Hi, next project: a floor-mounted six-axis robot arm for polishing. The buyers are small metal-finishing shops that order from our catalogue, bolt the arm down beside a polishing wheel and have no robot technician. So a motor must come out without taking the arm's joints apart, and the arm must still know its position after a month switched off. Plan on 800 a year. It's a mid-priced product: cost counts, but a stopped line costs the customer more.

It must carry 50 kg at 2,050 mm from the base's turning axis to the wrist centre. The load's centre of mass can lie 150 mm beyond the tool flange and 100 mm off its axis. I need a full turn at the base (180° each way), 110° of wrist bend each way, and 300° each way for forearm roll and tool roll. Speeds: at least 150°/s on the three big axes and 220°/s on the wrist axes. The big axes need hard stops, and a full-speed crash with full load should be quick and cheap to put right. Keep everything under 800 kg including what it stands on, on a floor patch of 1 m by 1 m. Expect abrasive dust and splashes.

The tool flange is ISO 9409-1-100-6-M8. Our cabinet supplies 400 V servo amplifiers and 24 V for brakes, through size 16 B and 10 B heavy-duty connectors. Air is 0.5 MPa in 6 mm hose. Include a two-jaw air gripper for 2 kg workpieces; its air supply mustn't limit the tool's roll. We have our own machining, gear cutting, sheet-metal, welding and paint shops, and regular suppliers for castings, forgings, mouldings, extrusions, heat treatment, grinding, electronics and drive components.

# The design

**1. What 50 kg at full stretch asks of each axis**

I number the axes J1 to J6 from the floor. The links are 150, 870, 170 and 1,016 mm. Reach is 150 + 870 + √(170² + 1,016²) = 2,050 mm. The flange stands 175 mm beyond the wrist centre, so the load's centre can lie √(325² + 100²) = 340 mm from J5.

- J2: 490 N × 2.24 m = 1,100 N m. The arm's own weight adds an estimated 1,650 N m. Together that is 89 % of the 3,100 N m rating.
- J3: 490 N × 1.37 m = 670 N m, plus about 270 N m of forearm and wrist, against 1,080 N m.
- J5: 490 N × 0.34 m = 167 N m, plus about 15 N m of wrist, against 206 N m.
- J4 carries the same 182 N m, plus an estimated 20 N m because the forearm bows away from its axis, against 255 N m. J6 carries 490 N × 0.1 m = 49 N m, against 150 N m.
- J1 carries no weight. Its 2,340 N m accelerates the arm.

**2. Bought cycloidal reducers, with motors beside the cable path**

Cycloidal reducers bring their own main bearings, so each joint is one flanged unit. J1 and J3 are hollow, with the motor 135 and 100 mm off the axis, because the cables need the centre. J2's motor sits on its axis and drives a solid 141:1 unit. Its 27 N m gives 3,800 N m before losses, and its 35 N m brake holds 4,900 N m.

Speed settles the ratios. J2 at 175°/s turns its motor at 175/6 × 141 = 4,100 rpm.

**3. Wrist motors at the elbow**

Motors at the wrist would put 4.2 kg each at the far end, in the spray, and their cables would have to survive J4's roll. I put all three behind the J4 reducer, so no motor cable passes J4. The price is gearing: three pairs for J5 and four for J6, plus their reducers.

**4. Slanted shafts to a one-sided wrist**

A forked wrist needs a second gear train down its side. I put the J5 reducer on one side only, so its drive enters 146 mm off the J4 axis. Shafts parallel to J4 would stand 70 mm outside the Ø152 housing at the forearm's root. Instead, a tube and the shaft inside it leave the J4 axis at 9°. Two pairs of conical gears turn the drive through that angle, and bevel gears at 81° turn it onto J5.

The J5 pair is 16:24, with the small gear at the root. This lets the J6 gear slide past it when the wrist goes on.

**5. Iron near the floor, aluminium beyond the elbow**

The turret, lower arm and elbow casing are ductile iron; the base is plain cast iron. The lower arm's neck is a box of about 170 × 110 mm with 9 mm walls. Even J2's whole 6,000 N m peak gives about 6,000,000 / 185,000 mm³ = 32 MPa at the weakest section, where the outer side steps in above the J2 hub. A crash asks more: the J2 pad's 2.3 kJ over 33 mm is 70 kN at 240 mm, or about 91 MPa, against a yield of roughly 250 MPa. Stiffness and castable walls decide the section, and aluminium would bend about 2.4 times as far. The forearm hangs on every big axis, so it is cast A356, a Ø114 tube with 7 mm walls.

Twelve M12 screws on a 190 mm circle hold the arm to J2. At 40 kN each and friction of 0.15 they carry 12 × 40 × 0.15 × 95 = 6,800 N m, above the peak.

**6. A full turn that still has a stop**

A fixed post loses travel: the turret's 28 mm dog alone takes about 7° at its radius. So the dog pushes a swinging lever onto one of two pads, beyond 180° either way. J2 and J3 hit pads directly.

Every pad is an aluminium cup that crushes in a crash and is replaced with one screw. J3's pads are pressed hardest: its 2,450 N m peak, at the shorter lever of 118 mm, puts 20.7 kN on 151 mm², or 137 MPa. With the arm leaning back, the 940 N m of load and forearm push the same way and make it 190 MPa. That is too close to the alloy's yield of roughly 200 MPa, so J3's pads need a thicker wall or a stronger alloy if the drive alone is to leave them whole.

**7. Cables that twist instead of loop**

An outside loop would snag and collect grit. The harness rises through a J1 pipe with a Ø60 lined bore, crosses J2 in a drum on the axis, and passes J3 through a second pipe. It is clamped on both sides of these three joints, with free runs long enough to keep the twist at an estimated 750° per metre or less.

Four C cells in the base feed the encoders' turn counters while the power is off.

**8. Air past a rolling tool**

J6's reducer is solid, so hoses cannot pass through it, and hoses wound outside would limit the roll. A rotary distributor with two air grooves between three O-rings sits on the flange. A Ø10 rod keeps its ring from turning. Two loose hose turns round the forearm's root take up J4.

The gripper's Ø38 piston gives 1,134 mm² × 0.5 MPa = 567 N. A wedge moves each jaw 6 mm. After friction I estimate 150 N per finger.

**Making, at 800 a year**

- Large castings and covers: sand cast, then milled only on seats and joints. Most use printed moulds and need no draft. The stop bridge, duct cap and arm cable cover use patterns with 1.5° draft. Die-casting tools for eleven different aluminium castings would not pay.
- Gears: 16MnCr5, case-hardened, with ground bores. Spur teeth are hobbed; conical and bevel teeth are milled straight. Flanks stay unground, so each tooth is 0.04 module thin to leave room for distortion.
- Pipes and bearing carriers: turned. Flat covers and plates: laser-cut.
- Encoder caps: moulded, 4,800 a year.
- Bought: motors, reducers, bearings, seals, connectors, valve and regulator.

**Assembly and service**

1. Bolt the base to its floor plate and fit the J1 reducer.
2. Lower the turret with its cable pipe; add the stops, the J2 reducer and the J1 and J2 motors.
3. Hang the lower arm, then the elbow casing with its J3 reducer.
4. Push the J4 reducer and wrist wheels in from the front; add the elbow box and four motors.
5. Bolt on the forearm. Build the wrist with its long shafts on the bench and slide it in; a funnel guides the shafts.
6. Pull in the harness, close the covers, those over wiring with non-setting sealant, add the air parts and gripper, grease, and zero each axis with a two-pin gauge.

The brakes leave with the motors, so take the load off and prop the arm first. The encoders leave too, so the gauge must come with the robot to zero the axis again. Bolt-on locks for J2 and J3, holding 2,750 and 940 N m, must come with the robot. Where they grip the turret, arm and elbow casing, and in which poses, is still to be worked out. The J3 to J6 motors pull out with their pinions. The elbow box's lower rear corner has a radius of 60 mm for this: at 84 mm, its cast wall would all but touch a corner of J3's flange. At 60 mm about 8 mm remain, more than castings vary. J1's pinion, Ø65, passes its Ø72 opening, but the tray behind the shoulder hood leaves little headroom. For J2, take off the cable duct's cap, push the harness aside, pull the reducer's end cap and reach the shaft screw through the duct's Ø84 hole.

**Check against the brief**

- Reach: met, 2,050 mm.
- Payload: met on calculated static torque; J2 is the tightest at 89 %. Acceleration and the tilting moments on the reducers' bearings are to be tested.
- Travel: met, ±180° at the base, ±125° wrist bend, ±360° for both rolls. The air hoses' reach and life over forearm roll and wrist bend are to be tested.
- Speed: 150°/s on J1, by its amplifier's limit; 175°/s on J2 and J3, and 250, 250 and 355°/s on the wrist, by motor speed; to be tested under load.
- Mass: met, 712 kg estimated with floor plate and air equipment.
- Floor patch: met, 870 × 830 mm.
- Crash stops: to be tested. At the 175°/s that its motor allows, J1 would arrive with about 2.9 kJ, against an estimated 2.7 kJ for pad, brake and friction. So its amplifier holds it to 150°/s, which leaves 2.9 × (150/175)² = 2.1 kJ. At 175°/s the load alone brings J2 1.2 kJ and J3 0.44 kJ, against pads that take about 2.3 and 0.6 kJ. I have yet to add the arm's and motors' share, which may call for larger pads or lower speeds.
- Dust and splashes: not met at the wiring; the rest to be tested. Motors are IP67 and grease rooms are sealed. Most wiring covers have no gasket, so they go on with non-setting sealant, renewed whenever one comes off. But the hood's tray stands 9 mm above the turret's deck, and the arm's hub is open round the J2 drum, which keeps a 3 mm running gap. Still to be worked out are how to close tray and hub without blocking the J1 motor or the harness, and a rubbing seal for the gap, which will want renewing.
- Position after a month off: to be tested. C cells hold roughly 7 Ah, so over 720 h the six encoders may draw about 10 mA together; their boards' real draw must be known before release.
- Motor exchange: met for J4 to J6; to be tested on J1; not met on J2 and J3 until they have their locks. Room is tight on J1 to J3, so all three need a trial.
- Flange, connectors, voltage and air: met, with six M8 on 100 mm, 16 B and 10 B sockets, 400 V motors, 24 V brakes and 6 mm hose at 0.5 MPa.
- Gripper: not met at the wheel. For carrying alone it has 2 × 150 N × 0.2 friction = 60 N against 20 N of weight; to be tested. It cannot hold the flange's 50 kg. The wheel's pull comes on top and could fling a piece at someone, so the fingers must also hold it by its shape, within the jaws' 6 mm, and leave the polished face free. To work that shape out I need to know the workpieces.
- Cost: not costed; that takes prices for motors, reducers and castings, and our shops' hours.

Other weak spots: tooth backlash alone gives J5 about 0.09 mm of play at 325 mm. Some screw heads, such as those on the forearm's flanges, sit on cast skin and need spot faces. The harness's twist is close to what its thin pairs bear, so its life is to be tested.

The model that follows doesn't have the locks, the zeroing gauge, the stronger J3 pads, the missing spot faces, the shaped fingers, the closed tray and hub or the drum's seal yet. I won't release it without them, nor without J1's speed limit set in its amplifier.

design.py (build123d, millimetres) builds the pieces and their assembly, and ends with product, the parts list, where each made piece names the folder of its shop programs. Its other words: bodies: what moves as one, the first standing still; joins: how the copies of a body hold; joints: a tree, each at 0 in the pose drawn; stops: copies that meet at the end of a range; couples: gears, screws, belts and cables; followers: pushed along until they touch; order: each copy with the way it comes from, and how far; show: about six seconds of the product at work; stands: false if it is held, hung or bolted down; mounted: what a wall, door or bench holds; pushed: stays until it is moved on; yearly: how many are made in a year; spec: the ratings, loads, sizes and flows of such a product; drives: what moves each axis; tools: tool points with their payload; harnesses: wires and cables with their ends, holds and runs, cut to length; tolerances: datums, sizes and fits that matter, by piece. Part 1 of 6:

FILE: design.py
"""Six-axis industrial robot arm, 50 kg at 2050 mm, with dust covers, air dress and a two-jaw gripper."""
import math
from functools import cache
from typing import NamedTuple

from build123d import *
from build123d import draft as taper


def polar(radius, angle, about=(0, 0)):
    return about[0] + radius * math.cos(math.radians(angle)), about[1] + radius * math.sin(math.radians(angle))


def circle(diameter, count, first=0, about=(0, 0), without=()):
    """The points of a bolt circle."""
    return [polar(diameter / 2, first + 360 * k / count, about) for k in range(count) if k not in without]


def grid(us, vs):
    return [(u, v) for u in us for v in vs]


def around(centre, points):
    return [(centre[0] + u, centre[1] + v) for u, v in points]


def rectangle(u0, u1, v0, v1):
    return [(u0, v0), (u1, v0), (u1, v1), (u0, v1)]


# ---------------------------------------------------------------- axes and pose
FLOOR_PLATE = 25
SHOULDER = (150, 565)  # J2 ahead of J1, and above the mounting face
ARM_LENGTH, ELBOW_OFFSET, FOREARM_LENGTH, FLANGE_DISTANCE = 870, 170, 1016, 175
SWIVEL, LEAN, RISE, TOOL_TURN = 178, 20.5, 18.5, 37  # J1; lower arm back from plumb; forearm above level; J6
SLANT, SHAFT_OFFSET = 9, 146  # the wrist's drive shafts leave J4 at this angle, and meet J5 so far from the wrist centre
SHAFT_RUN = SHAFT_OFFSET / math.sin(math.radians(SLANT))
ROOT_APEX = FOREARM_LENGTH - SHAFT_OFFSET / math.tan(math.radians(SLANT))

# Each link has its frame: x forward, y to the robot's left, z up.
HERE = Location()
SIDES = [HERE, Rot(0, 0, 180)]
TURRET = Pos(0, 0, FLOOR_PLATE)
BASE = TURRET * Rot(0, 0, -SWIVEL)
ARM = TURRET * Pos(SHOULDER[0], 0, SHOULDER[1]) * Rot(0, -LEAN, 0)
ELBOW = ARM * Pos(0, 0, ARM_LENGTH) * Rot(0, LEAN - RISE, 0)
FOREARM = ELBOW * Pos(0, 0, ELBOW_OFFSET)
SLANTED = Pos(ROOT_APEX, 0, 0) * Rot(0, 0, SLANT)  # in the forearm, x along the drive shafts
KNUCKLE = FOREARM * Pos(FOREARM_LENGTH, 0, 0)  # the wrist body, from the wrist centre
NECK = Pos(0, SHAFT_OFFSET, 0) * Rot(0, 0, SLANT)  # in the wrist body, x along the drive shafts
WRIST = KNUCKLE * Rot(0, RISE, 0)
FLANGE = WRIST * Pos(0, 0, -FLANGE_DISTANCE) * Rot(0, 0, TOOL_TURN)

# ---------------------------------------------------------------- standard parts
PITCH = {3: 0.5, 4: 0.7, 5: 0.8, 6: 1, 8: 1.25, 10: 1.5, 12: 1.75, 16: 2, 20: 2.5}
CLEAR = {3: 3.4, 4: 4.5, 5: 5.5, 6: 6.6, 8: 9, 10: 11, 12: 13.5, 16: 17.5, 20: 22}
HEAD = {3: 5.5, 4: 7, 5: 8.5, 6: 10, 8: 13, 10: 16, 12: 18, 16: 24, 20: 30}
SOCKET = {3: 2.5, 4: 3, 5: 4, 6: 5, 8: 6, 10: 8, 12: 10, 16: 14, 20: 17}
BEARINGS = {6800: (10, 19, 5), 6001: (12, 28, 8), 6301: (12, 37, 12), 6002: (15, 32, 9), 6003: (17, 35, 10), 6805: (25, 37, 7), 6005: (25, 47, 12),
            6810: (50, 65, 7), 6816: (80, 100, 10)}
NEEDLES, SHIM, SHIMS = (12, 18, 12), 0.5, {12: 18, 17: 24, 25: 35}  # HK 1212; DIN 988 shims, picked from 0.1 to 1 to set each mesh
LEAD_IN, PLAY, WIDE_PLAY, TIGHT = 0.8, 0.04, 0.14, 0.09  # chamfer on seats; off a spigot's diameter; off one over 110; on a pressed one
BEARING_SEATS = {number: round(outside - 0.01, 2) for number, (_, outside, _) in BEARINGS.items()}  # M7
SLIDING_SEATS = {number: BEARINGS[number][1] + 0.02 for number in (6800, 6301, 6003, 6816)}  # G7, for outer rings that float or go in out of reach
GEAR_SEAT, NEEDLE_SEAT = BEARING_SEATS[6800], NEEDLES[1] - 0.02  # a drawn cup takes N6
SPOT_FACE, HOOD_SPOT_FACE, SPOT_DEPTH = {5: 11, 6: 12}, 13, 0.5  # under the screw heads on the cast covers
EDGE_BREAK = 0.4  # on cut edges that a hand meets: turned, milled or tumbled
DRAFT = 1.5  # on castings moulded from a pattern; those cast in printed sand need none
CORD, GROOVE_DEPTH, TURNING_GROOVE, GROOVE_WIDTH, PILOT_SEAL = 2, 1.5, 1.7, 2.65, 3  # O-rings; those that turn are squeezed less
GASKET, GASKET_SEAT, GASKET_RIM = 2, 1.6, 5  # flat gaskets lie in a recess, so their covers clamp metal to metal
# Dowels clock every flange from the base to the tool: radius and angles
DOWEL, DOWEL_LENGTH = 8, 16
DOWELS = {"J1 carrier": (125, 0), "J1 case": (193, 22.5), "J2 case": (152, 0), "J2 carrier": (95, 0), "J3 carrier": (56, 0), "J3 case": (107, 33), "J4 case": (82, 0),
          "J4 carrier": (55, 0), "forearm": (68, 195), "neck": (48, 0), "J5 carrier": (42, 137, 330), "J6 case": (59.5, 0), "J6 carrier": (41, 45)}
ZERO_PIN, ZERO_DEPTH, ZERO_SPAN = 4, 4, 30  # an axis is at zero when a two-pin gauge enters the holes on both sides of its joint
GREASE_WAY, PLUG_ACCESS = 6, 14


class Motor(NamedTuple):
    side: float
    length: float
    flange: float
    pilot: float
    circle: float
    screw: int
    shaft: float
    shaft_length: float
    key: float
    key_height: float
    end_screw: int
    hub: float


class Pad(NamedTuple):
    """A cup of soft aluminium, screwed on through its floor. It bears the drive's peak torque; a crash crushes it, and it is renewed."""
    diameter: float
    bore: float
    length: float
    floor: float
    screw: int
    screw_length: int


class Spur(NamedTuple):
    module: float
    pinion: int
    wheel: int

    @property
    def centres(self):
        return self.module * (self.pinion + self.wheel) / 2


class Bevel(NamedTuple):
    """A gear, from the apex: the angle of its pitch cone, and the cone distances of toe and heel."""
    teeth: int
    cone: float
    toe: float
    heel: float

    @property
    def module(self):
        return 2 * self.heel * math.sin(math.radians(self.cone)) / self.teeth


# The pads take 1.5, 2.3 and 0.6 kJ in 14, 33 and 14 mm. On J1 the brake and the dog's friction take another 1.2 kJ meanwhile
STOP_PADS = {"J1": Pad(24, 10, 36, 5, 5, 12), "J2": Pad(40, 33, 52, 6, 8, 20), "J3": Pad(16, 8, 30, 5, 4, 12)}
# Motors, gears and ratios
LARGE_MOTOR = Motor(155, 220, 14, 110, 165, 10, 32, 48, 10, 3, 8, 48)
LONG_MOTOR = LARGE_MOTOR._replace(length=250)
MEDIUM_MOTOR = Motor(130, 175, 11, 110, 145, 8, 24, 31, 8, 3, 6, 40)
SMALL_MOTOR = Motor(90, 130, 8, 80, 100, 6, 14, 35, 5, 2, 5, 26)
MOTOR_PILOT, MOTOR_SHOULDER, WASHER, BRAKE_LENGTH, POWER_SOCKET = 6, 8, 3, 42, 3
BOARD_DIAMETER, BOARD_THICKNESS, BOARD_STAND, BOARD_SOCKET = 46, 1.6, 7, (0, 14)
ENCODER_PINS = ["+5V", "GND", "DATA+", "DATA-", "+6V", "SCREEN"]
BOARD_SCREWS, CAP_SCREWS = grid((-18, 18), (0,)), grid((-34, 34), (0,))
CAP_DIAMETER, CAP_HEIGHT, CAP_WALL, CAP_DRAFT, CAP_SPIGOT, CAP_COLLAR = 56, 16, 2, 1, 5, 19
CAP_BORE, SOCKET_BARREL, SOCKET_SEAL, SOCKET_TOP = CAP_DIAMETER - 2 * CAP_WALL, 10, 16.5, 23.5
MAGNET, MAGNET_TOP, ROTOR_END, HOLDER_STEM = (10, 2.5), 4.5, -3, (6, 4)  # heights over the motor's back
J1_GEARS, J3_GEARS = Spur(2.5, 24, 84), Spur(2, 25, 75)
J4_GEARS, J5_GEARS, J6_GEARS = Spur(1.5, 32, 92), Spur(1.5, 40, 40), Spur(1.5, 34, 46)
PINIONS = {"J1": (LARGE_MOTOR, J1_GEARS, 49, 24), "J3": (MEDIUM_MOTOR, J3_GEARS, 36, 16), "J4": (SMALL_MOTOR, J4_GEARS, 79, 16),
           "J5": (SMALL_MOTOR, J5_GEARS, 40, 12), "J6": (SMALL_MOTOR, J6_GEARS, 53, 12)}  # motor, gears, reach from the motor's flange, face width
WASHER_SEATS = {axis: reach for axis, (_, _, reach, _) in PINIONS.items()} | {"J3": 32}  # sunk in the J3 pinion, so its screw clears the cored floor
# The J5 root gear is the smaller of its pair, so the J6 shaft's gear passes clear of it as the wrist goes on.
J6_CONES, J5_ROOT_CONE, J5_TUBE_CONE = Bevel(20, SLANT / 2, 172, 184), *(Bevel(teeth, SLANT * teeth / 40, 188, 200) for teeth in (16, 24))
TOOTH_POINT, POINT_SHARE = 1.5, 0.4  # teeth that slide into mesh are pointed over this length, to this share of their thickness
J5_BEVELS, J6_BEVELS, MITRES = Bevel(26, (90 - SLANT) / 2, 31, 41), Bevel(20, (90 - SLANT) / 2, 16, 23), Bevel(20, 45, 15, 22)
END_SCREWS = {"J1": 20, "J2": 50, "J3": 16, "J4": 55, "J5": 16, "J6": 30}
BACKLASH = 0.04  # off the thickness of each tooth, in modules: it leaves room for the quench, as no machine grinds flanks
REDUCTION = {"J1": 35, "J2": 141, "J3": 45, "J4": 35, "J5": 54, "J6": 50}

# ---------------------------------------------------------------- base
FLOOR_OUTLINE = rectangle(-485, 385, -415, 415)
ANCHORS = grid((-440, 340), (-295, 295)) + grid((-362, 262), (-372, 372))
LIFTING_HOLES = grid((-440, 340), (-372, 372))
BASE_BACK, BASE_FRONT, BASE_SIDE, BASE_DECK, BASE_CEILING, BASE_WALL, BATTERY_FACE = -305, 212, 180, 150, 134, 20, -275
BASE_OUTLINE = [(BASE_BACK, -BASE_SIDE), (-128, -BASE_SIDE), (-107, -258), (-60, -272), (92, -272), (92, -BASE_SIDE), (BASE_FRONT, -BASE_SIDE),
                (BASE_FRONT, BASE_SIDE), (BASE_BACK, BASE_SIDE)]
FEET, FOOT = grid((-325, 215), (-205, 205)), 32
LOCATOR, LOCATOR_SHANK, LOCATORS = 12, 8, {"Round locating pin": (-280, -215), "Diamond locating pin": (170, 215)}
DRAIN_FACE, J1_DRAIN, J1_WAY, J1_ZERO = -196, (0, 159), (0, -95), 16
TRANSPORT_BOSSES, TRANSPORT_TOP = [(162, -202), (-217, -202), (106, 202), (-270, 202)], 90
CONNECTOR_FACE, COVER, PANEL = BASE_BACK - 3, 3, 5
CONNECTOR_OUTLINE, CONNECTOR_SCREWS = rectangle(-125, 125, 18, 136), grid((-116, 0, 116), (27, 127))
# Heavy-duty housings of sizes 16 B and 10 B: centre, length of the cut-out, and screws
BASE_SOCKETS = {"Power": ((-50, 62), 86, grid((-51.5, 51.5), (-16, 16))), "Signal": ((60, 62), 65, grid((-41.5, 41.5), (-16, 16)))}
AIR_INLET, EARTH_STUD, EARTH_WASHER = (0, 103), (-70, 103), 1
BATTERY_OUTLINE, BATTERY_SCREWS, BATTERY_CENTRE = rectangle(-58, 84, 18, 136), grid((-50, 76), (26, 128)), (13, 77)
HOLDER_SCREWS, CELLS = grid((0,), (-34, 34)), grid((-40.5, -13.5, 13.5, 40.5), (0,))
FUSE_PLACE, FUSE_FOOT, FUSE_HEIGHT, FUSE = (-13, 111), 3.5, 11, (5, 20)
STOP_PIVOT, STOP_SEAT, STOP_WINDOW, STOP_HEADS, STOP_TOP, STOP_SCREWS = (-275, 0), 214, 239, 243, 260, grid((-275,), (-88, 88))
STOP_SWING, STOP_LIMIT, STOP_FLARE = 25, 38, 32
STOP_PIN, STOP_BUSH, STOP_HUB, STOP_NOSE, STOP_REACH = 20, (23, 20), 16, 8, 76
# Each pad's seat, with z the way that it faces
J1_PADS = [Pos(*STOP_PIVOT, (STOP_SEAT + STOP_WINDOW) / 2) * Rot(0, 0, side * STOP_FLARE) * Pos(40, side * (STOP_HUB + STOP_PADS["J1"].length)) * Rot(side * 90, 0, 0) for side in (1, -1)]
BASE_CLAMP, BASE_CLAMP_FACE, BASE_EARTH, CLAMP_STAND, CELL, CELL_HEIGHT = (-95, 0), 72, (-262, 60), 18, (26, 50), 15
CLAMP_BORES = {"trunk": 20, "hood": 13, "arm": 15}

# ---------------------------------------------------------------- J1 and turret
J1_SEAT, J1_RIM, J1_FLANGE_FOOT, J1_TOP, J1_CARRIER, J1_CASE, J1_FLANGE, J1_PILOT = 173, 179, 240, 263, 300, 368, 412, 350
J1_CARRIER_SCREWS, J1_CASE_SCREWS, J1_GEAR_SCREWS = circle(250, 12, 15), circle(386, 8), circle(124, 6)
J1_GEAR_FACE, J1_GEAR_WIDTH, J1_PIPE, J1_SEAL = 277, 22, 80, (75, 100, 10)
TURRET_FLANGE, TURRET_RIM, TURRET_DECK, TURRET_CHAMBER, FLANGE_HOLE = 438, 285, 325, 302.5, 6.8
FLANGE_HOLES = circle(386, 8, 12, without=(0,)) + circle(386, 8, -12)
J1_MOTOR = polar(J1_GEARS.centres, 255)
WALL_BACK, WALL_FACE, WALL_DIAMETER = 9, 45, 336
TUNNEL_END, TUNNEL_CEILING, TUNNEL_TOP = 172, 378, 388
TUNNEL_OUTLINE, DUCT_SCREWS = rectangle(-55, 55, 322, TUNNEL_TOP), grid((-39, 39), (340, 370))
FRONT_STOP, FRONT_STOP_SLOPE, REAR_STOP, J2_PAD_MIDDLE, J2_STOP_SIDE = (199, 322), 22, (-85, 550), 64, 86
J2_PADS = [Pos(x, J2_PAD_MIDDLE, z) * Rot(0, 90 - facing, 0) for (x, z), facing in ((FRONT_STOP, FRONT_STOP_SLOPE), (REAR_STOP, 90))]
J2_PORT_ANGLES = (67.5, 112.5)
J1_PORTS, J2_PORTS = grid((-78, 78), (62,)), [polar(134, angle, SHOULDER) for angle in J2_PORT_ANGLES]  # grease inlet and vent

# The hood's rim, from the side; it lies on two planes that fold along a line from its top to its rear foot.
HOOD_RIM = [(-205, 566), (38, 649), (276, 649), (276, 440), (212, 350), (-145, 350), (-205, 396)]
HOOD_PLANES = [((35, -20, 660), (276, -20, 660), (-212, -212, 380)), ((35, -20, 660), (-212, -212, 380), (-217, -190, 575))]
HOOD_PLAN = [(-203, -232), (66, -304), (244, -304), (278, -245)]
HOOD_FLANGE, HOOD_WALL, TRAY_WALL, TRAY_LEDGE = 19, 4, 6.5, 9
HOOD_SCREWS = [[(46, 658), (115, 658), (198, 658), (268, 658), (286, 595), (286, 520), (286, 445), (253, 390), (216, 341), (123, 341), (30, 341), (-62, 341), (-149, 341)],
               [(-214, 395), (-214, 485), (-214, 570), (-130, 602), (-48, 630)]]
TRAY_LUG = (SHOULDER[0], 677)
TRAY_SCREWS, TRAY_CLAMP, TRAY_EARTH = grid((48, 252), (500, 628)) + [TRAY_LUG], (-14, 500), (-48, 560)
DUCT_IN, DUCT_OUT, DUCT_CAP, DRUM, SHELL = 296, 346, 18, 140, 5
DUCT_OUTLINE = [(-55, 322), (-55, 470), polar(DRUM / 2, 132, SHOULDER), polar(DRUM / 2, 50, SHOULDER), polar(DRUM / 2, -42, SHOULDER), (55, 372), (55, 322)]
DUCT_CAP_RIM, DUCT_CAP_SCREWS, TUNNEL_CLAMP, DUCT_CLAMP = DUCT_OUT - 3, [(186, 608), (-42, 455), (88, 424)], (0, 225, 332), (36, 455)

# ---------------------------------------------------------------- J2 and lower arm
J2_FLANGE, J2_CASE, J2_CARRIER, J2_PILOT_DEPTH, J2_FLANGE_TOP, J2_OUTPUT = 325, 284, 240, 8, 72, 112
J2_PLUG, J2_GEAR_END, J2_OUTLET, J2_ZERO = 47, 91, (0, -79), Pos(0, 122, 0) * Rot(0, 45, 0)
J2_CASE_SCREWS, J2_ARM_SCREWS = circle(304, 16, 11.25), circle(190, 12, 15)
ARM_HUB, ARM_HUB_IN, ARM_HUB_OUT, ARM_CUP, ARM_WEB, ARM_WALL, ARM_CORNER, ARM_STEP = 270, 100, 215, 224, 137, 9, 20, 285
# Sections of the arm: height, back, front, inner side, outer side.
ARM_ROWS = [(-60, -108, 100, 104, 264), (10, -150, 126, 103, 264), (90, -160, 114, 105, 264), (200, -140, 84, 120, 264), (290, -120, 58, 137, 264),
            (420, -118, 54, 148, 264), (550, -118, 52, 147, 257), (660, -122, 54, 139, 242), (740, -142, 68, 134, 213), (800, -146, 82, 134, 202),
            (860, -122, 90, 134, 202), (910, -84, 80, 134, 202)]
ARM_TAB, TAB_END = [(44, 180), (62, 178), (97, 272), (41, 272)], 45
NECK_STEP = rectangle(-170, -121, 110, 152)  # from above: the neck runs straight up to the head, and the flare behind it is set back
HEAD_CENTRE, ARM_HEAD, HEAD_IN, HEAD_WEB, HEAD_OUT, HEAD_POCKET = (0, ARM_LENGTH), 202, 118, 146, 208, 166
HEAD_OUTLINE = [(-70, 762), (70, 762), polar(ARM_HEAD / 2 - 2, -15, HEAD_CENTRE), polar(ARM_HEAD / 2 - 2, 90, HEAD_CENTRE), polar(ARM_HEAD / 2 - 2, 195, HEAD_CENTRE)]
HEAD_SCREWS = circle(184, 6, 0, HEAD_CENTRE, without=(4, 5)) + grid((-58, 0, 58), (772,)) + grid((-79, 79), (821,))
CHANNEL_OUTLINE, CHANNEL_OUT = [(-100, 116), (66, 116), (52, 283), (-108, 283)], 276
CHANNEL_SCREWS = [(-88, 128), (53, 128), (41, 268), (-95, 268)]
CHANNEL_SEAT = CHANNEL_OUT - 1.5  # spot faces, deep enough to clean up where the risers stood
ARM_CLAMPS, ARM_EARTH, DRUM_SCREWS, DRUM_TONGUE = [(0, 150), (0, 800)], polar(71, 180, HEAD_CENTRE), grid((-52, 28), (132,)), 7
DRUM_CLAMP, DRUM_CHUTE = (0, 54), rectangle(-17, 17, 30, 98)  # the harness runs down the whole drum, and rises to the channel in a chute

# ---------------------------------------------------------------- J3 and elbow
J3_MOTOR_FACE, J3_SEAT, J3_FLANGE_TOP, J3_OUTPUT = 16, 68, 106, 124
J3_FLANGE, J3_CASE, J3_PILOT, J3_CARRIER, J3_PIPE, J3_SEAL = 232, 196, 170, 156, 50, (45, 65, 8)
J3_MOTOR_ANGLE, J3_GEAR_FACE, J3_GEAR_WIDTH, J3_CHAMBER = 198, 51, 14, 34.5
J3_MOTOR = polar(J3_GEARS.centres, J3_MOTOR_ANGLE)
J3_CASE_SCREWS, J3_ARM_SCREWS, J3_GEAR_SCREWS = circle(214, 12, J3_MOTOR_ANGLE, without=(0,)), circle(112, 12, 15), circle(84, 4)
ROLL_AXIS, CASING_BACK, CASING_FRONT, CASING_RIGHT, CASING_LEFT, CASING_TOP = (0, ELBOW_OFFSET), 43, 148, -140, 114, 262
CASING_OUTLINE = [(CASING_RIGHT, 62), (24, 62), (66, 112), (CASING_LEFT, 120), (CASING_LEFT, 235), (90, CASING_TOP), (-108, CASING_TOP), (CASING_RIGHT, 228)]
WRIST_MOTORS = {"J4": polar(J4_GEARS.centres, 216, ROLL_AXIS), "J5": polar(J5_GEARS.centres, 38, ROLL_AXIS), "J6": polar(J6_GEARS.centres, 142, ROLL_AXIS)}
CASING_PORT, J3_PORT, J3_PORT_FACE, J3_BOSS, BULGE_FACE = (112, 205), (0, 44), -126, J3_FLANGE + 4, 164
CASING_OUTLET, J3_OUTLET, J3_ZERO = (-94, 94), (0, 69), 128
J3_STOPS, J3_PAD_MIDDLE, J3_LUG = [((74, 111), 128), ((151, 82), 252)], 124, 14  # the arm's lug meets their pads square, at 222 and at -78 degrees
J3_PADS = [Pos(x, J3_PAD_MIDDLE, z) * Rot(0, 90 - facing, 0) for (x, z), facing in J3_STOPS]
ELBOW_OUTLINE = [(112, 18), (-34, 95), (-122, 88), (-204, 27), (-156, -134), (112, -81)]
ELBOW_RADII = [8, 12, 12, 10, 60, 8]  # the 60 lets the J3 motor's flange out past the cast wall
ELBOW_SCREWS = [(103, 12), (32, 50), (-36, 86), (-119, 79), (-194, 23), (-163, -78), (-79, -110), (12, -92), (103, -74)]
BOX_FACE, SERVICE_FACE, BOX_SCREWS = -217, 158, [(84, -40), (70, 22), (20, -75), (-38, 72)]
SERVICE_OUTLINE, SERVICE_SCREWS = rectangle(-213, 48, -64, 35), grid((-205, -78, 38), (-56, 27)) + [(24, -22)]
TOOL_SOCKET, AIR_OUTLET, BOX_CLAMP, BOX_EARTH = (-41, 4), (-6, -31), (52, -4), (50, -66)
REAR_SLOPE, REAR_FLANGE = 36, 4
REAR_SEAT = Pos(-162, 0, 80) * Rot(0, -REAR_SLOPE, 0)  # the slanted face under the rear motor cover
REAR_SCREWS = grid((-42, 16, 74, 132, 200), (CASING_RIGHT + 6.5,)) + grid((108, 200), (CASING_LEFT - 6.5,)) + [(-30, 39), (36, 76)]
REAR_TAPER = [(-86, CASING_LEFT), (-224, 20)]  # from above, on the left
BOX_WINDOW, BOX_WINDOW_RADII = rectangle(-32, J3_GEARS.centres + 68, -68, 68), (44, 22, 22, 44)  # round the J3 pipe and motor
# A frame of closed-cell CR foam on the casing's back wall, which the box and the rear cover press to 4 mm
ELBOW_GASKET, ELBOW_GASKET_CORNER, ELBOW_GASKET_FACE = 6, 3, CASING_BACK + 3
ELBOW_GASKET_OUTLINE = [(CASING_RIGHT, 59), (18, 59), (18, 112), (CASING_LEFT, 112), (CASING_LEFT, 235), (103, 248), (103, 266), (-108, 266), (CASING_RIGHT, 233)]
ELBOW_GASKET_OPENING = [(-126, 68), (8, 68), (8, 120), (95, 120), (95, 257), (-95, 257), (-97, 226), (-126, 226)]

# ---------------------------------------------------------------- J4 and forearm
J4_SEAT, J4_FLANGE_TOP, J4_CASE_END, J4_OUTPUT, J4_FLANGE, J4_CASE, J4_PILOT, J4_CARRIER = 188, 208, 248, 240, 178, 152, 148, 128
J4_CASE_SCREWS, J4_OUTPUT_SCREWS, J4_GEAR_SCREWS = circle(165, 12, 15), circle(110, 8, 22.5), circle(56, 4)
J5_WHEEL_FACE, J6_WHEEL_FACE, J4_WHEEL_FACE, WHEEL_WIDTH, J4_WHEEL_WIDTH = 72, 85, 107, 10, 14
# The wheels run between a bearing in the casing's back wall and one in a holder on the J4 reducer's case
BACK_BEARING, J5_WHEEL_HUB, SLEEVE_BEARING, J4_PILOT_END = 57, 8, 123, J4_SEAT - 10
BACK_BOSS, J4_HOLDER_FACE, J4_HOLDER_SCREWS = BACK_BEARING + BEARINGS[6800][2], J4_PILOT_END - 6, circle(136, 6)
ROOT_BEARING, ROOT_FACE, ROOT_FLANGE_TOP, ROOT_PILOT, ROOT_POCKET, PILOT_BEARING = 242, 282, 308, 116, 108, 316
FOREARM_SCREWS = circle(136, 12, without=(0,))
FOREARM_ROWS = [(300, 0), (356, 4), (420, 20), (490, 34), (560, 45), (630, 56), (700, 67), (765, 88)]  # along J4, and the tube's centre to the left of it
FOREARM_TUBE, FOREARM_WALL, NECK_LENGTH, NECK_FLANGE, END_FLANGE = 114, 7, 174, 118, 16
FOREARM_END = SHAFT_RUN - NECK_LENGTH
NECK_SCREWS = [polar(48, 45 + 90 * k + side) for k in range(4) for side in (-11, 11)]
HOSE_HOLDERS, HOLDER_HEIGHT, HOLDER_EYE = [(389, -54), (718, 2)], 40, 12
TAIL_BEARING, TAIL_FUNNEL, CARTRIDGE, CARTRIDGE_RIM, CARTRIDGE_NOSE, CARTRIDGE_LIP = 228, 256, 62, 68, 54, 14
ROOT_PORT, J4_ZERO = 256, 266
CARTRIDGE_BACK, CARTRIDGE_SEALS = NECK_LENGTH + CARTRIDGE_LIP, [(CARTRIDGE, NECK_LENGTH - 6), (CARTRIDGE_RIM, NECK_LENGTH + PILOT_SEAL)]
# Lip seals close both gear rooms toward the forearm: outside the J5 tube on hardened rings, and inside it on the J6 shaft
SEAL_RING, CARTRIDGE_SEAL, TAIL_SEAL, SHAFT_SEAL = (25, 30, 17), (30, 47, 7), (30, 37, 4), (12, 18, 3)
CARTRIDGE_RING, TAIL_RING = CARTRIDGE_BACK - CARTRIDGE_SEAL[2] - 1, TAIL_BEARING + BEARINGS[6805][2]
HEAD_COLLAR, TAIL_COLLAR = CARTRIDGE_RING + SEAL_RING[2], TAIL_RING + SEAL_RING[2]
TAIL_SLEEVE, TAIL_NOSE, TAIL_GROOVE, TAIL_BACK = 42, TAIL_BEARING - 6, TAIL_BEARING - 2.5, TAIL_RING + TAIL_SEAL[2] + 1
THIN_SHAFT, J6_SHAFT, ROOT_TUBE, DRIVE_TUBE, PIN = 10, 12, (15, 2), (25, 4), 3
# The tubes drive their gears by hexagons. The J6 gears are centred by a pressed round seat, up to the end of the flats
ROOT_FLATS, ROOT_CORNER, ROOT_SEAT, WHEEL_FLATS_END, CONE_FLATS_START = 14, 1, ROOT_TUBE[0] - 0.02, 18, 168
# A 6800 in a collar of the J6 root gear steadies the thin J5 shaft beside its gear, whose nose shuts both in
STEADY_BEARING, STEADY_COLLAR, STEADY_ROOM = 181, 24, 0.4
STEADY_END = STEADY_BEARING + BEARINGS[6800][2]
DRIVE_FLATS, DRIVE_NOSE, DRIVE_CORNER, DRIVE_FLATS_END = 22, 23.5, 4.2, 216
# Where pins, screws and seats stand, from each gear's apex or face
J5_ROOT_PIN, J5_CONE_SCREW, J6_CONE_PIN, J5_BEVEL_SCREW, BEVEL_PIN, J5_WHEEL_PIN = 206, 211, 167, 42, 21.5, -4
J5_CONE_SEAT, NEEDLE_PLACES, BEVEL_END, J5_BEVEL_WEB, COLLAR, COLLAR_SCREW, THIN_HUB, TUBE_HUB, NOSE = 206, (188.5, 238), 27, 38, 14, 8, 20, 35, 12.5
BEVEL_BEARING, TUBE_END, NEEDLE_SEAT_END = BEVEL_END + SHIM, J5_BEVEL_WEB + SHIM, NEEDLE_PLACES[1] + NEEDLES[2] + SHAFT_SEAL[2] + 1
HEAD_SEAT_END, DRIVE_NOSE_END = TUBE_END + SHAFT_SEAL[2] + 0.5, DRIVE_FLATS_END + 0.5
WAVE_WASHER, CIRCLIP = 1.2, (11.5, 1.1)  # as fitted; DIN 471 groove
CIRCLIP_SEAT = BEVEL_BEARING + BEARINGS[6001][2] + WAVE_WASHER
KEY, KEY_MIDDLE, KEY_FLOOR, KEYWAY_TOP = (5, 3, 12), 46, 10.6, 13.7  # DIN 6885-3
# Diameter, wall, both ends and the cross holes, measured from the apex that the shaft starts at
SHAFTS = {"J5 root shaft": (THIN_SHAFT, 0, BACK_BEARING - ROOT_APEX, PILOT_BEARING + 5 - ROOT_APEX, [J5_WHEEL_FACE + J5_WHEEL_PIN - ROOT_APEX, J5_ROOT_PIN]),
          "J6 root tube": (*ROOT_TUBE, J6_WHEEL_FACE + 6 - ROOT_APEX, STEADY_BEARING - 1, []),
          "J5 drive tube": (*DRIVE_TUBE, J5_CONE_SEAT, SHAFT_RUN - TUBE_END, []),
          "J6 drive shaft": (J6_SHAFT, 0, J6_CONE_PIN - 5, SHAFT_RUN - 14, [J6_CONE_PIN, SHAFT_RUN - BEVEL_PIN]),
          "J6 cross shaft": (J6_SHAFT, 0, 14, SHAFT_OFFSET - 13, [BEVEL_PIN, SHAFT_OFFSET - BEVEL_PIN])}
# Bearing seat, seal track, bore, length, and where the pressed length and the bearing seat end
PIPES = {"J1": (J1_PIPE, J1_SEAL[0], 65, 162, 19, 43), "J3": (J3_PIPE, J3_SEAL[0], 38, 107, 15, 30)}
PIPE_CONE, PIPE_TIP, LINER = 9, 4, 2.5
LINER_COLLAR, LINER_BEAD, BEAD_ROOT = 2, 0.4, 1  # the bead springs out in the chamfer of the pipe's tip
# Gears, face width, bearing, the sleeve's nose, screw size and screws
CENTRE_GEARS = {"J1": (J1_GEARS, J1_GEAR_WIDTH, 6816, 4, 8, J1_GEAR_SCREWS), "J3": (J3_GEARS, J3_GEAR_WIDTH, 6810, 4, 6, J3_GEAR_SCREWS),
                "J4": (J4_GEARS, J4_WHEEL_WIDTH, 6002, 3, 5, J4_GEAR_SCREWS)}

# ---------------------------------------------------------------- wrist
J5_FACE, J5_OUTPUT, J5_POCKET_FLOOR, J5_HOUSING_RIM, J5_FLANGE_FOOT, J5_SEAT, J5_RIM = 32, 48, 51, 98, 100, 112, 122
J5_FLANGE, J5_CASE, J5_CARRIER = 152, 126, 104
J5_DOWEL_CIRCLE, J5_DOWEL_ANGLE, J5_COLLAR, J5_COLLAR_FACE, J5_SEAL = 106, 56, 78, 100, 66
J5_DOWELS, J5_NOTCH = circle(J5_DOWEL_CIRCLE, 2, J5_DOWEL_ANGLE), rectangle(-86, -22, -29, 29)
J5_CASE_SCREWS = circle(139, 16, 11.25, without=(6, 7, 8, 9))
J5_OUTPUT_SCREWS, J5_INNER_SCREWS = [polar(42, 52), polar(42, 78), polar(42, 104), (-37, 7), (37, 7)], grid((-13, 13), (-36,))
GEAR_COVER_ANGLE = 50
GEAR_COVER = Pos(0, SHAFT_OFFSET, 0) * Rot(0, 0, GEAR_COVER_ANGLE)  # in the wrist body, x square to the gear cover
GEAR_COVER_FACE, GEAR_COVER_OUTLINE = 32, [(-12, -26), (40, -26), (54, -6), (54, 6), (40, 26), (-12, 26)]
GEAR_COVER_SCREWS = grid((-5, 36), (-19, 19)) + [(47, 0)]
SIDE_FACE, SIDE_OUTLINE, SIDE_SCREWS = -52, rectangle(-38, 38, -62, -10), grid((-30, 30), (-19, -53))
GEAR_WINDOW, SIDE_WINDOW = (rectangle(2, 30, -14, 14), 9), (rectangle(-21, 21, -46, -17), 7)  # outline and corner
WRIST_PORT = -36
# Grease goes in over the bevel gears, on through the J5 carrier and past the J6 bearing, and out at the J6 reducer
WRIST_INLET, NECK_TOP, J5_WAY, J6_WAY, J6_OUTLET = (-25, 5), 43, (0, -26), (0, -28), (0, -122)
SMALL_WASHER, SPACER_END, J5_ZERO, J6_ZERO = (15, 1.6), J5_OUTPUT + 3, 108, -124
J6_RING, J6_SEAT, J6_CASE_END, J6_OUTPUT, J6_BEARING = -87, -99, -138, -158, -48
J6_FACE = J6_SEAT + SHIM
J6_RIM, J6_CASE, J6_PILOT, J6_CARRIER = 140, 132, 96, 106
J6_END_CAP = (22, 7)  # closes the carrier's bore, through which an anvil backs the input shaft as its bearing is pressed on
J6_CASE_SCREWS, J6_OUTPUT_SCREWS = circle(121, 12, 15), circle(82, 6, 15)
ISO_RIM, ISO_RECESS, ISO_PIN, ISO_SCREWS, ISO_DOWEL = 125, 63, 8, circle(100, 6), polar(50, 90)  # ISO 9409-1-100-6-M8

# ---------------------------------------------------------------- tool
FLANGE_BACK, FLANGE_SKIRT, FLANGE_HEADS = FLANGE_DISTANCE + J6_OUTPUT, 27, 8.5
DISTRIBUTOR, DISTRIBUTOR_CORE, RING_HEIGHT, ROTOR_HEIGHT, ROTOR_HEADS, ADAPTER, ADAPTER_PILOT = 132, 116, 25, 44, -35, 14, 50
SEAL_LEVELS, AIR_LEVELS, PORT_LEVEL, PASSAGE, PASSAGE_RADIUS = (-6, -12.5, -19), (-9.25, -15.75), -34, 2, 38
# The ring runs on two bushes, which take its thrust too; its chromed bore touches only the O-rings
JOURNAL, RING_BUSH, RING_END, RING_PLAY, AIR_GROOVE = DISTRIBUTOR_CORE - 0.3, (122, 3.4), 0.5, 0.1, (3.6, 1.4, 0.5)
BUSH_PLAY = 0.3  # before it is pressed in; it leaves the aluminium journal room to grow when warm
RING_PORTS, ROTOR_PORTS = (45, 25), (20, 80)
RING_SPARES, ROTOR_SPARES = ([Rot(0, 0, angle) * Pos(DISTRIBUTOR / 2, 0, height) for angle in angles]  # plugged, and not drilled through
                             for height, angles in ((-RING_HEIGHT / 2, (-55, -35, -15, 5, 65, 85)), (PORT_LEVEL, (0, 40, 60, 100))))
ADAPTER_SCREWS, GRIPPER_SCREWS = circle(108, 4, 45), grid((-29, 29), (-13, 13))
TORQUE_ROD, TORQUE_PIN, ROD_ANGLE, ROD_TOP, ROD_STEP, ROD_END, BRACKET, WING_ANGLE, WING, TORQUE_ARM = 86, 10, 200, -48, -105, -196, 4, 70, 52, 8
WING_FOOT = (-43, SIDE_FACE - COVER)
WING_FRAME = Pos(*WING_FOOT) * Rot(0, 0, 180 - WING_ANGLE)  # x along the bracket's wing, y outward
RING = WRIST * Pos(0, 0, -FLANGE_DISTANCE)
FORK, FORK_FACE, FORK_SIDE, FORK_TOP, FORK_SCREWS, FORK_HEADS = Rot(0, 0, ROD_ANGLE), 64, 16, 7, grid((-10.5, 10.5), (-8,)), 76.8
GRIPPER = FLANGE * Pos(0, 0, -ROTOR_HEIGHT - ADAPTER)
GRIPPER_LENGTH, GRIPPER_WIDTH, GRIPPER_HEIGHT, GRIPPER_HEAD, GRIPPER_STEP = 100, 42, 72, 76, 26
BORE, BORE_DEPTH, ROD, STROKE, GUIDE, GUIDE_TOP, WEDGE_TOP, WEDGE_ROOM, TENON, RAIL = 38, 26, 10, 10, 24, -51, -45.5, 58, 10, 5
WEDGE_SLOPE, WEDGE_CEILING = 0.6, -40
CAP_SEAL, PISTON_SEAL, ROD_SEAL, SLIDE_PLAY = -2.2, -15.5, -33.2, 0.08
RAIL_SCREWS, GRIPPER_PORTS = grid((-42, 0, 42), (16.5,)), [(-15.5, -6.2), (15.5, -24.8)]
JAW_TOP, JAW_END, JAW_LENGTH, FINGER_PLACE, FINGER_SHANK, FINGER_LOCK = -78, -125, 48, 28, 10, -113
SENSOR_HOLES, JAW_HOLES = grid((-41, -33, 33, 41), (-36,)) + grid((-33, 33), (-60,)), grid((FINGER_PLACE - 19, FINGER_PLACE + 19), (-86, -98))
JAW_SCREWS, JAW_HEADS, SET_SCREW = grid((FINGER_PLACE - 12, FINGER_PLACE + 12), (0,)), -108, 12

# ---------------------------------------------------------------- dress
DRESS_FACE, DRESS_PLATE, SHELF, SHELF_THICKNESS = -162, 4, 284, 12
DRESS_OUTLINE = [(146, 298), (-103, 298), (-103, 256), (-66, 234), (-24, 192), (-6, 150), (-6, 100), (12, 76), (40, 62), (146, 58)]
DRESS_HOLES = [(-62, 243), (-27, 207), (0, 171), (3, 137), (4, 104), (28, 82), (92, 70), (132, 70)]
DRESS_SCREWS, SHELF_EDGE_SCREWS, SHELF_SCREWS = [(114, 114), (30, 110)], grid((-80, 138), (SHELF + SHELF_THICKNESS / 2,)), grid((68, 124), (-68, 45))
JUNCTION_CENTRE, JUNCTION_SIZE, JUNCTION_LID = (84, 205), (134, 110, 78), 14
LID_SCREWS, JUNCTION_SCREWS = grid((-60, 60), (-48, 48)), grid((-42, 42), (28,))
REGULATOR, VALVE, THROTTLE, UNIT_SCREWS = (-119, -120), (-6, -120), (112, -120), grid((0,), (-33, 33))
AIR_UNIT_SCREWS = [point for unit in (REGULATOR, VALVE, THROTTLE) for point in around(unit, UNIT_SCREWS)]
AIR_HEIGHT, FITTING = 17, (20, 11)  # an elbow's outlet: its reach and its height
AIR_LINES = grid((-6, 6), (AIR_HEIGHT,))
GLANDS = [(16, Pos(-JUNCTION_SIZE[0] / 2, 16, 30) * Rot(0, -90, 0)), (16, Pos(-39, -JUNCTION_SIZE[1] / 2, 30) * Rot(90, 0, 0)),
          (12, Pos(32, -JUNCTION_SIZE[1] / 2, 30) * Rot(90, 0, 0))]


# ================================================================ features
# "axis" names the direction of a feature; outlines lie across it, as (y, z), (x, z) or (x, y).
ADD, CUT, KEEP = Mode.ADD, Mode.SUBTRACT, Mode.INTERSECT
AXES = {"x": Axis.X, "y": Axis.Y, "z": Axis.Z}
CENTRE = [(0, 0)]


def spot(axis, point, height):
    u, v = point
    return Vector({"x": (height, u, v), "y": (u, height, v), "z": (u, v, height)}[axis])


def level(axis, height):
    return {"x": Plane.YZ.offset(height), "y": Plane.XZ.offset(-height), "z": Plane.XY.offset(height)}[axis]


def standing(way, height, point=(0, 0)):
    """The place of a piece whose own z points along way, such as "-y"."""
    axis = way[1]
    return Plane(spot(axis, point, height), level(axis, 0).x_dir, AXES[axis].direction * (1 if way[0] == "+" else -1)).location


def inset(outline, by):
    """An outline, moved inward."""
    corners, by = [], by * math.copysign(1, sum(a[0] * b[1] - a[1] * b[0] for a, b in zip(outline, outline[1:] + outline[:1])))
    for before, corner, after in zip(outline[-1:] + outline, outline, outline[1:] + outline[:1]):
        a, b = (Vector(corner) - Vector(before)).normalized(), (Vector(after) - Vector(corner)).normalized()
        shift = Vector(-a.Y - b.Y, a.X + b.X) * (by / (1 + a.dot(b)))
        corners.append((corner[0] + shift.X, corner[1] + shift.Y))
    return corners


def prism(axis, outline, start, end, corner=0, edge=0, arc=None, mode=ADD, frame=HERE, draft=0):
    """Extrudes an outline. corner: its radius or radii; edge: the radius round the end face; arc: the point that is the middle of an arc."""
    with BuildPart() as feature:
        with BuildSketch(level(axis, start)) as sketch:
            if arc:
                with BuildLine():
                    ThreePointArc(*outline[arc - 1:arc + 2])
                    Polyline(*outline[arc + 1:], *outline[:arc])
                make_face()
            else:
                Polygon(*outline, align=None)
            for point, radius in zip(outline, corner if isinstance(corner, list) else [corner] * len(outline)):
                if radius:
                    fillet(sketch.vertices().sort_by_distance(point)[0], radius)
        extrude(amount=end - start, dir=AXES[axis].direction)
        if draft:
            taper(feature.faces() - feature.faces().filter_by(AXES[axis]), Plane(standing(("+" if end > start else "-") + axis, start)), draft)
        if edge:
            fillet(feature.faces().sort_by(AXES[axis])[-1 if end > start else 0].edges(), edge)
    add(frame * feature.part, mode=mode)


def turned(axis, profile, at=CENTRE, mode=ADD, frame=HERE):
    """Revolves a profile of (radius, height) or (radius, height, fillet) about each point."""
    with BuildPart() as feature:
        with BuildSketch(Plane.XZ) as sketch:
            Polygon(*[point[:2] for point in profile], align=None)
            for point in profile:
                if len(point) > 2:
                    fillet(sketch.vertices().sort_by_distance(point[:2])[0], point[2])
        revolve(axis=Axis.Z)
    add([frame * standing("+" + axis, 0, point) * feature.part for point in at], mode=mode)


def disc(axis, diameter, start, end, at=CENTRE, bore=0, edge=0, mode=ADD, frame=HERE):
    rim = (diameter / 2, end, edge) if edge else (diameter / 2, end)
    turned(axis, [(bore / 2, start), (diameter / 2, start), rim, (bore / 2, end)], at, mode, frame)


def hole(axis, diameter, start, end, at=CENTRE, frame=HERE):
    disc(axis, diameter, start, end, at, mode=CUT, frame=frame)


def slip(diameter):
    """The diameter of a spigot that slides into this bore."""
    return diameter - (WIDE_PLAY if diameter > 110 else PLAY)


def seat(axis, diameter, mouth, floor, at=CENTRE, stock=0, frame=HERE, lead=LEAD_IN):
    """A bore that fits, with its lead-in; with stock, the cored hole that it is cut from."""
    way, radius = math.copysign(1, floor - mouth), diameter / 2
    if stock:
        hole(axis, diameter - 2 * stock, mouth - way * stock, floor - way * stock, at, frame)
    else:
        turned(axis, [(0, mouth), (radius + lead, mouth), (radius, mouth + way * lead), (radius, floor), (0, floor)], at, CUT, frame)


def tapped(axis, size, mouth, floor, at, through=False, frame=HERE):
    """Threaded holes; under a blind thread the tap drill runs on."""
    run_on, core = floor + math.copysign(2 * PITCH[size], floor - mouth), round(size - PITCH[size], 1) / 2
    bottom = [(0, floor)] if through else [(core, floor), (core, run_on), (0, run_on)]
    turned(axis, [(0, mouth), (size / 2, mouth), (size / 2, floor), *bottom], at, CUT, frame)


def port(axis, size, mouth, end, at, frame=HERE):
    """A thread for a plug; its tap drill runs on into the grease room."""
    tapped(axis, size, mouth, mouth + math.copysign(size + 3, end - mouth), at, True, frame)
    hole(axis, size - PITCH[size], mouth, end, at, frame)


def pad_threads(axis, seats):
    pad = STOP_PADS[axis]
    for place in seats:
        tapped("z", pad.screw, 0, pad.floor - pad.screw_length - 2 * PITCH[pad.screw], CENTRE, frame=place)


def dowel_points(flange, about=(0, 0)):
    radius, *angles = DOWELS[flange]
    return [polar(radius, angle, about) for angle in angles]


def dowel_holes(flange, way, face, about=(0, 0), play=0, frame=HERE):
    """Reamed from a face along a way, such as "-z"."""
    hole(way[1], DOWEL + play, face, face + int(way[0] + "1") * (DOWEL_LENGTH / 2 + 1), dowel_points(flange, about), frame)


def dowel_slots(flange, way, face):
    """A reducer's pilot centres it, so its dowels stand in radial slots."""
    for point, angle in zip(dowel_points(flange), DOWELS[flange][1:]):
        outline = [polar(v, angle + 90, polar(u, angle, point)) for u, v in rectangle(-4.5, 4.5, -(DOWEL + PLAY) / 2, (DOWEL + PLAY) / 2)]
        prism(way[1], outline, face, face + int(way[0] + "1") * (DOWEL_LENGTH / 2 + 1), corner=3, mode=CUT)


def zero_hole(axis, skin, point, frame=HERE):
    out = math.copysign(1, skin)
    hole(axis, ZERO_PIN, skin + 2 * out, skin - ZERO_DEPTH * out, [point], frame)


def counterbored(axis, size, mouth, head, end, at, frame=HERE, washer=0):
    wide, narrow = max(HEAD[size] + 1, washer + 0.5) / 2, CLEAR[size] / 2
    turned(axis, [(0, mouth), (wide, mouth), (wide, head), (narrow, head), (narrow, end), (0, end)], at, CUT, frame)


def spot_faces(way, diameter, skin, at=CENTRE, stock=0, frame=HERE):
    """Seats for screw heads in a skin that faces this way, such as "-y"; with stock, the cast pads that they are cut from."""
    out = int(way[0] + "1")
    if stock:
        disc(way[1], diameter - 1, skin - out, skin + out * stock / 2, at, frame=frame)
    else:
        hole(way[1], diameter, skin + out, skin - out * SPOT_DEPTH, at, frame)


def broken_disc(diameter, bottom, top):
    """A disc with both its edges broken."""
    radius = diameter / 2
    turned("z", [(0, bottom), (radius - EDGE_BREAK, bottom), (radius, bottom + EDGE_BREAK), (radius, top - EDGE_BREAK), (radius - EDGE_BREAK, top), (0, top)])

def groove(axis, diameter, middle, depth=GROOVE_DEPTH):
    """An O-ring's groove in a spigot."""
    disc(axis, diameter + 1, middle - GROOVE_WIDTH / 2, middle + GROOVE_WIDTH / 2, bore=diameter - 2 * depth, mode=CUT)


def window(axis, opening, start, end, rim=0, mode=CUT, frame=HERE):
    """An opening into a grease room; with a rim, its gasket's outline."""
    outline, corner = opening
    prism(axis, inset(outline, -rim), start, end, corner=corner + rim, mode=mode, frame=frame)


def facet(a, b, c, inside):
    """The plane through three points, facing away from a point inside."""
    normal = (Vector(b) - Vector(a)).cross(Vector(c) - Vector(a))
    return Plane(a, z_dir=normal if normal.dot(Vector(inside) - Vector(a)) < 0 else -normal)


def faceted(planes, edge=0):
    """The solid that lies behind all of the planes, with its edges rounded."""
    with BuildPart() as solid:
        Box(2000, 2000, 2000)
        for plane in planes:
            split(bisect_by=plane.offset(-edge), keep=Keep.BOTTOM)
        if edge:
            offset(amount=edge)
    return solid.part


def lofted(sections, mode=ADD):
    """Lofts through (plane, width, height, corner radius); with no corner radius, a circle."""
    with BuildPart() as feature:
        for plane, width, height, corner in sections:
            with BuildSketch(plane):
                RectangleRounded(width, height, corner) if corner else Circle(width / 2)
        loft()
    add(feature.part, mode=mode)


def flank(module, teeth):
    """Radius and half angle of an involute tooth of 20 degrees: at the root, and at three points up to the tip."""
    pitch = module * teeth / 2
    base, root, tip = pitch * math.cos(math.radians(20)), pitch - 1.25 * module, pitch + module

    def involute(radius):
        angle = math.acos(min(1, base / radius))
        return math.tan(angle) - angle

    low = max(base, root + module / 4)
    return [(r, math.degrees((math.pi / 2 - BACKLASH) / teeth + involute(pitch) - involute(r))) for r in (root, low, (2 * low + tip) / 3, tip)]


def toothed(points, teeth, height):
    """The outline of a wheel with one tooth on +x."""
    rising, falling = ([polar(r, side * half) for r, half in points] for side in (-1, 1))
    with BuildLine(mode=Mode.PRIVATE) as tooth:
        for side in (rising, falling):
            Line(*side[:2])
            ThreePointArc(*side[1:])
        Line(rising[-1], falling[-1])
        Line(falling[0], polar(points[0][0], 360 / teeth - points[0][1]))
    return Pos(0, 0, height) * Face(Wire([edge.rotate(Axis.Z, 360 * k / teeth) for k in range(teeth) for edge in tooth.wire().order_edges()]))


def spur_teeth(module, teeth, start, end):
    extrude(toothed(flank(module, teeth), teeth, start), end - start, dir=(0, 0, 1))


def cone_flank(gear):
    """The flank of a tooth that runs to the apex: its radii at a height of 1, and its half angles."""
    cone = math.radians(gear.cone)
    back = gear.heel * math.tan(cone)
    return [(math.tan(cone + math.atan((r - back) / gear.heel)), half / math.cos(cone)) for r, half in flank(gear.module, gear.teeth / math.cos(cone))]


def cone_crown(gear):
    """The heights of the crown's front and back, and its radius."""
    heel = polar(gear.heel, 90 - gear.cone)
    sizes = polar(gear.toe, 90 - gear.cone)[1], polar(-1.7 * gear.module, -gear.cone, heel)[1], polar(0.9 * gear.module, -gear.cone, heel)[0]
    return [round(size, 1) for size in sizes]


def bevel_teeth(gear, pointed=False):
    """The toothed crown, with its apex at the origin; gives the height of its back."""
    front, back, tip = cone_crown(gear)
    sections = [(front, POINT_SHARE), (front + TOOTH_POINT, 1), (back, 1)] if pointed else [(front, 1), (back, 1)]
    loft([toothed([(slope * height, share * half) for slope, half in cone_flank(gear)], gear.teeth, height) for height, share in sections], ruled=True)
    disc("z", 2 * tip, front, back, mode=KEEP)
    return back


# ================================================================ base
# A casting's function takes the stock that its machined faces carry as cast.
def make_floor_plate():
    with BuildPart() as plate:
        prism("z", FLOOR_OUTLINE, -FLOOR_PLATE, 0, corner=20)
        hole("z", 26, -FLOOR_PLATE, 0, ANCHORS + LIFTING_HOLES)
        tapped("z", 20, 0, -FLOOR_PLATE, FEET, through=True)
        hole("z", LOCATOR_SHANK, -FLOOR_PLATE, 0, list(LOCATORS.values()))
    return plate.part


def base_casting(stock=0):
    with BuildPart() as lobe:
        prism("z", rectangle(-112, 72, 160, 278), -stock, BASE_DECK, corner=[0, 0, 80, 80])
        prism("x", [(150, -5), (285, -5), (285, 96), (215, 112), (176, 146), (150, 146)], -120, 80, corner=[0, 0, 0, 60, 0, 0], mode=KEEP)
    with BuildPart() as base:
        prism("z", BASE_OUTLINE, -stock, BASE_DECK, corner=[20, 30, 20, 20, 8, 8, 20, 20, 20], edge=7)
        add(lobe.part)
        turned("z", [(0, 140), (179, 140), (179, BASE_DECK + 1), (166, 162, 20), (164, J1_RIM + stock), (0, J1_RIM + stock)])
        for x, y in FEET:
            inward = (x - math.copysign(75, x), y - math.copysign(70, y))
            outward = (x + math.copysign(34, x), y + math.copysign(34, y))
            prism("z", rectangle(inward[0], outward[0], inward[1], outward[1]), -stock, FOOT - 3, corner=30, edge=4)
        disc("z", 42, FOOT - 4, FOOT + stock, FEET)
        for x, y in TRANSPORT_BOSSES:
            prism("z", rectangle(x - 26, x + 26, y - 28, y + 28), -stock, TRANSPORT_TOP, corner=6, edge=3)
        prism("z", rectangle(-300, -214, -172, 172), 140, 176, corner=10, edge=6)
        prism("z", rectangle(-297, -250, -108, 108), 170, STOP_SEAT + stock, corner=8)
        prism("z", [(-62, 150), (-8, 150), (-35, 205)], 110, 160, corner=8, edge=3)
        prism("z", rectangle(-20, 26, DRAIN_FACE, -150), 140, 168, corner=5, edge=3)
        prism("x", CONNECTOR_OUTLINE, BASE_BACK + 5, CONNECTOR_FACE - stock, corner=6)
        prism("y", BATTERY_OUTLINE, BATTERY_FACE + 8, BATTERY_FACE - stock, corner=6)
        # Hollow underneath, with ribs under the hub
        prism("z", inset(BASE_OUTLINE, BASE_WALL), -5, BASE_CEILING, corner=12, edge=8, mode=CUT)
        prism("z", rectangle(-98, 58, 180, 264), -5, 84, corner=[12, 12, 66, 66], edge=8, mode=CUT)
        for rib in (rectangle(110, 205, -6, 6), rectangle(-140, -128, 100, 172), rectangle(-140, -128, -172, -100), rectangle(110, 122, -172, 172)):
            prism("z", rib, 40, BASE_CEILING + 2)
        hole("z", J1_PIPE + 8, BASE_CEILING - 1, J1_RIM + 5)
        disc("z", 22, BASE_CEILING + 2, BASE_CLAMP_FACE, [BASE_CLAMP])  # holds the harness low, so it twists over a long stretch
        prism("x", inset(CONNECTOR_OUTLINE, 18), CONNECTOR_FACE - 5, BASE_BACK + BASE_WALL + 6, corner=8, mode=CUT)
        prism("y", rectangle(-44, 70, 35, 119), BATTERY_FACE - 5, BATTERY_FACE + BASE_WALL + 11, corner=4, mode=CUT)
        seat("z", J1_CARRIER, J1_RIM, J1_SEAT, stock=stock)
        prism("z", around(J1_WAY, rectangle(-8, 8, -45, 10)), J1_RIM, J1_DRAIN[1] - 6, corner=3, mode=CUT)  # leads old grease to the drain
    return base.part


def make_base():
    with BuildPart() as base:
        add(base_casting())
        seat("z", J1_SEAL[1], J1_SEAT, J1_SEAT - J1_SEAL[2] - 1)
        hole("z", CLEAR[20], 0, FOOT, FEET)
        tapped("z", 12, J1_SEAT, J1_SEAT - 27, J1_CARRIER_SCREWS)
        tapped("z", 16, TRANSPORT_TOP, TRANSPORT_TOP - 30, TRANSPORT_BOSSES)
        hole("z", 14, 0, TRANSPORT_TOP - 30, TRANSPORT_BOSSES)
        tapped("z", 16, STOP_SEAT, STOP_SEAT - 30, STOP_SCREWS)
        hole("z", STOP_PIN, STOP_SEAT, STOP_SEAT - 24, [STOP_PIVOT])
        hole("z", LOCATOR, 0, 14, list(LOCATORS.values()))
        dowel_holes("J1 carrier", "-z", J1_SEAT)
        zero_hole("y", DRAIN_FACE, (J1_ZERO, J1_DRAIN[1]))
        port("y", 10, DRAIN_FACE, J1_WAY[1] - 44, [J1_DRAIN])
        tapped("z", 6, BASE_CLAMP_FACE, BASE_CLAMP_FACE + 12, [BASE_CLAMP])
        tapped("z", 5, BASE_CEILING, BASE_CEILING + 9, [BASE_EARTH])
        tapped("x", 5, CONNECTOR_FACE, CONNECTOR_FACE + 11, CONNECTOR_SCREWS)
        tapped("y", 5, BATTERY_FACE, BATTERY_FACE + 11, BATTERY_SCREWS)
    return base.part


def make_connector_plate():
    with BuildPart() as plate:
        prism("z", CONNECTOR_OUTLINE, 0, PANEL, corner=6)
        for centre, length, screws in BASE_SOCKETS.values():
            prism("z", around(centre, rectangle(-length / 2, length / 2, -17.5, 17.5)), 0, PANEL, corner=3, mode=CUT)
            tapped("z", 4, PANEL, 0, around(centre, screws), through=True)
        hole("z", CLEAR[5], 0, PANEL, CONNECTOR_SCREWS)
        hole("z", 12.5, 0, PANEL, [AIR_INLET])
        tapped("z", 5, PANEL, 0, [EARTH_STUD], through=True)
    return plate.part


def make_battery_cover():
    with BuildPart() as cover:
        prism("z", BATTERY_OUTLINE, 0, PANEL, corner=6)
        hole("z", CLEAR[5], 0, PANEL, BATTERY_SCREWS)
        tapped("z", 4, PANEL, 0, around(BATTERY_CENTRE, HOLDER_SCREWS), through=True)
        tapped("z", 3, PANEL, 0, [FUSE_PLACE], through=True)
    return cover.part


def bridge_window():
    """From above: its sides are the seats of the pads."""
    side = [tuple((J1_PADS[0] * Pos(along, 0)).position)[:2] for along in (-34, 19)]
    return side + [(u, -v) for u, v in side[::-1]]


def stop_bridge_casting():
    """It parts through the pin's axis, and has stock under its feet and in its window."""
    (x, _), foot = STOP_PIVOT, STOP_SEAT - 4
    with BuildPart() as bridge:
        for end in (x - 20, x + 20):
            prism("x", rectangle(-105, 105, foot, STOP_TOP), x, end, corner=[0, 0, 4, 4], draft=DRAFT)
        for end in (x - 21, x + 21):
            prism("x", rectangle(-44, 44, foot - 5, STOP_WINDOW - 4), x, end, mode=CUT, draft=-DRAFT)
    return bridge.part


def make_stop_bridge():
    with BuildPart() as bridge:
        add(stop_bridge_casting())
        split(bisect_by=level("z", STOP_SEAT))
        prism("z", bridge_window(), STOP_SEAT, STOP_WINDOW, mode=CUT)
        counterbored("z", 16, STOP_TOP + 1, STOP_HEADS, STOP_SEAT, STOP_SCREWS)
        pad_threads("J1", J1_PADS)
        hole("z", STOP_PIN, STOP_WINDOW, STOP_TOP + 1, [STOP_PIVOT])
    return bridge.part


def make_stop_lever():
    """The turret's dog swings it against the pad on either leg of the bridge, so J1 has its full turn. Its nose stays in the dog's path, to be thrown back."""
    slope = math.degrees(math.acos((STOP_HUB - STOP_NOSE) / STOP_REACH))
    flank, height = [polar(STOP_HUB, slope), polar(STOP_NOSE, slope, (STOP_REACH, 0))], STOP_WINDOW - STOP_SEAT - 0.4
    with BuildPart() as lever:
        with BuildSketch():
            with BuildLine():
                other = [(u, -v) for u, v in flank]
                Line(*flank)
                ThreePointArc(flank[1], (STOP_REACH + STOP_NOSE, 0), other[1])
                Line(*other[::-1])
                ThreePointArc(other[0], (-STOP_HUB, 0), flank[0])
            make_face()
        extrude(amount=height, dir=(0, 0, 1))
        seat("z", STOP_BUSH[0], height, 0)
    return lever.part
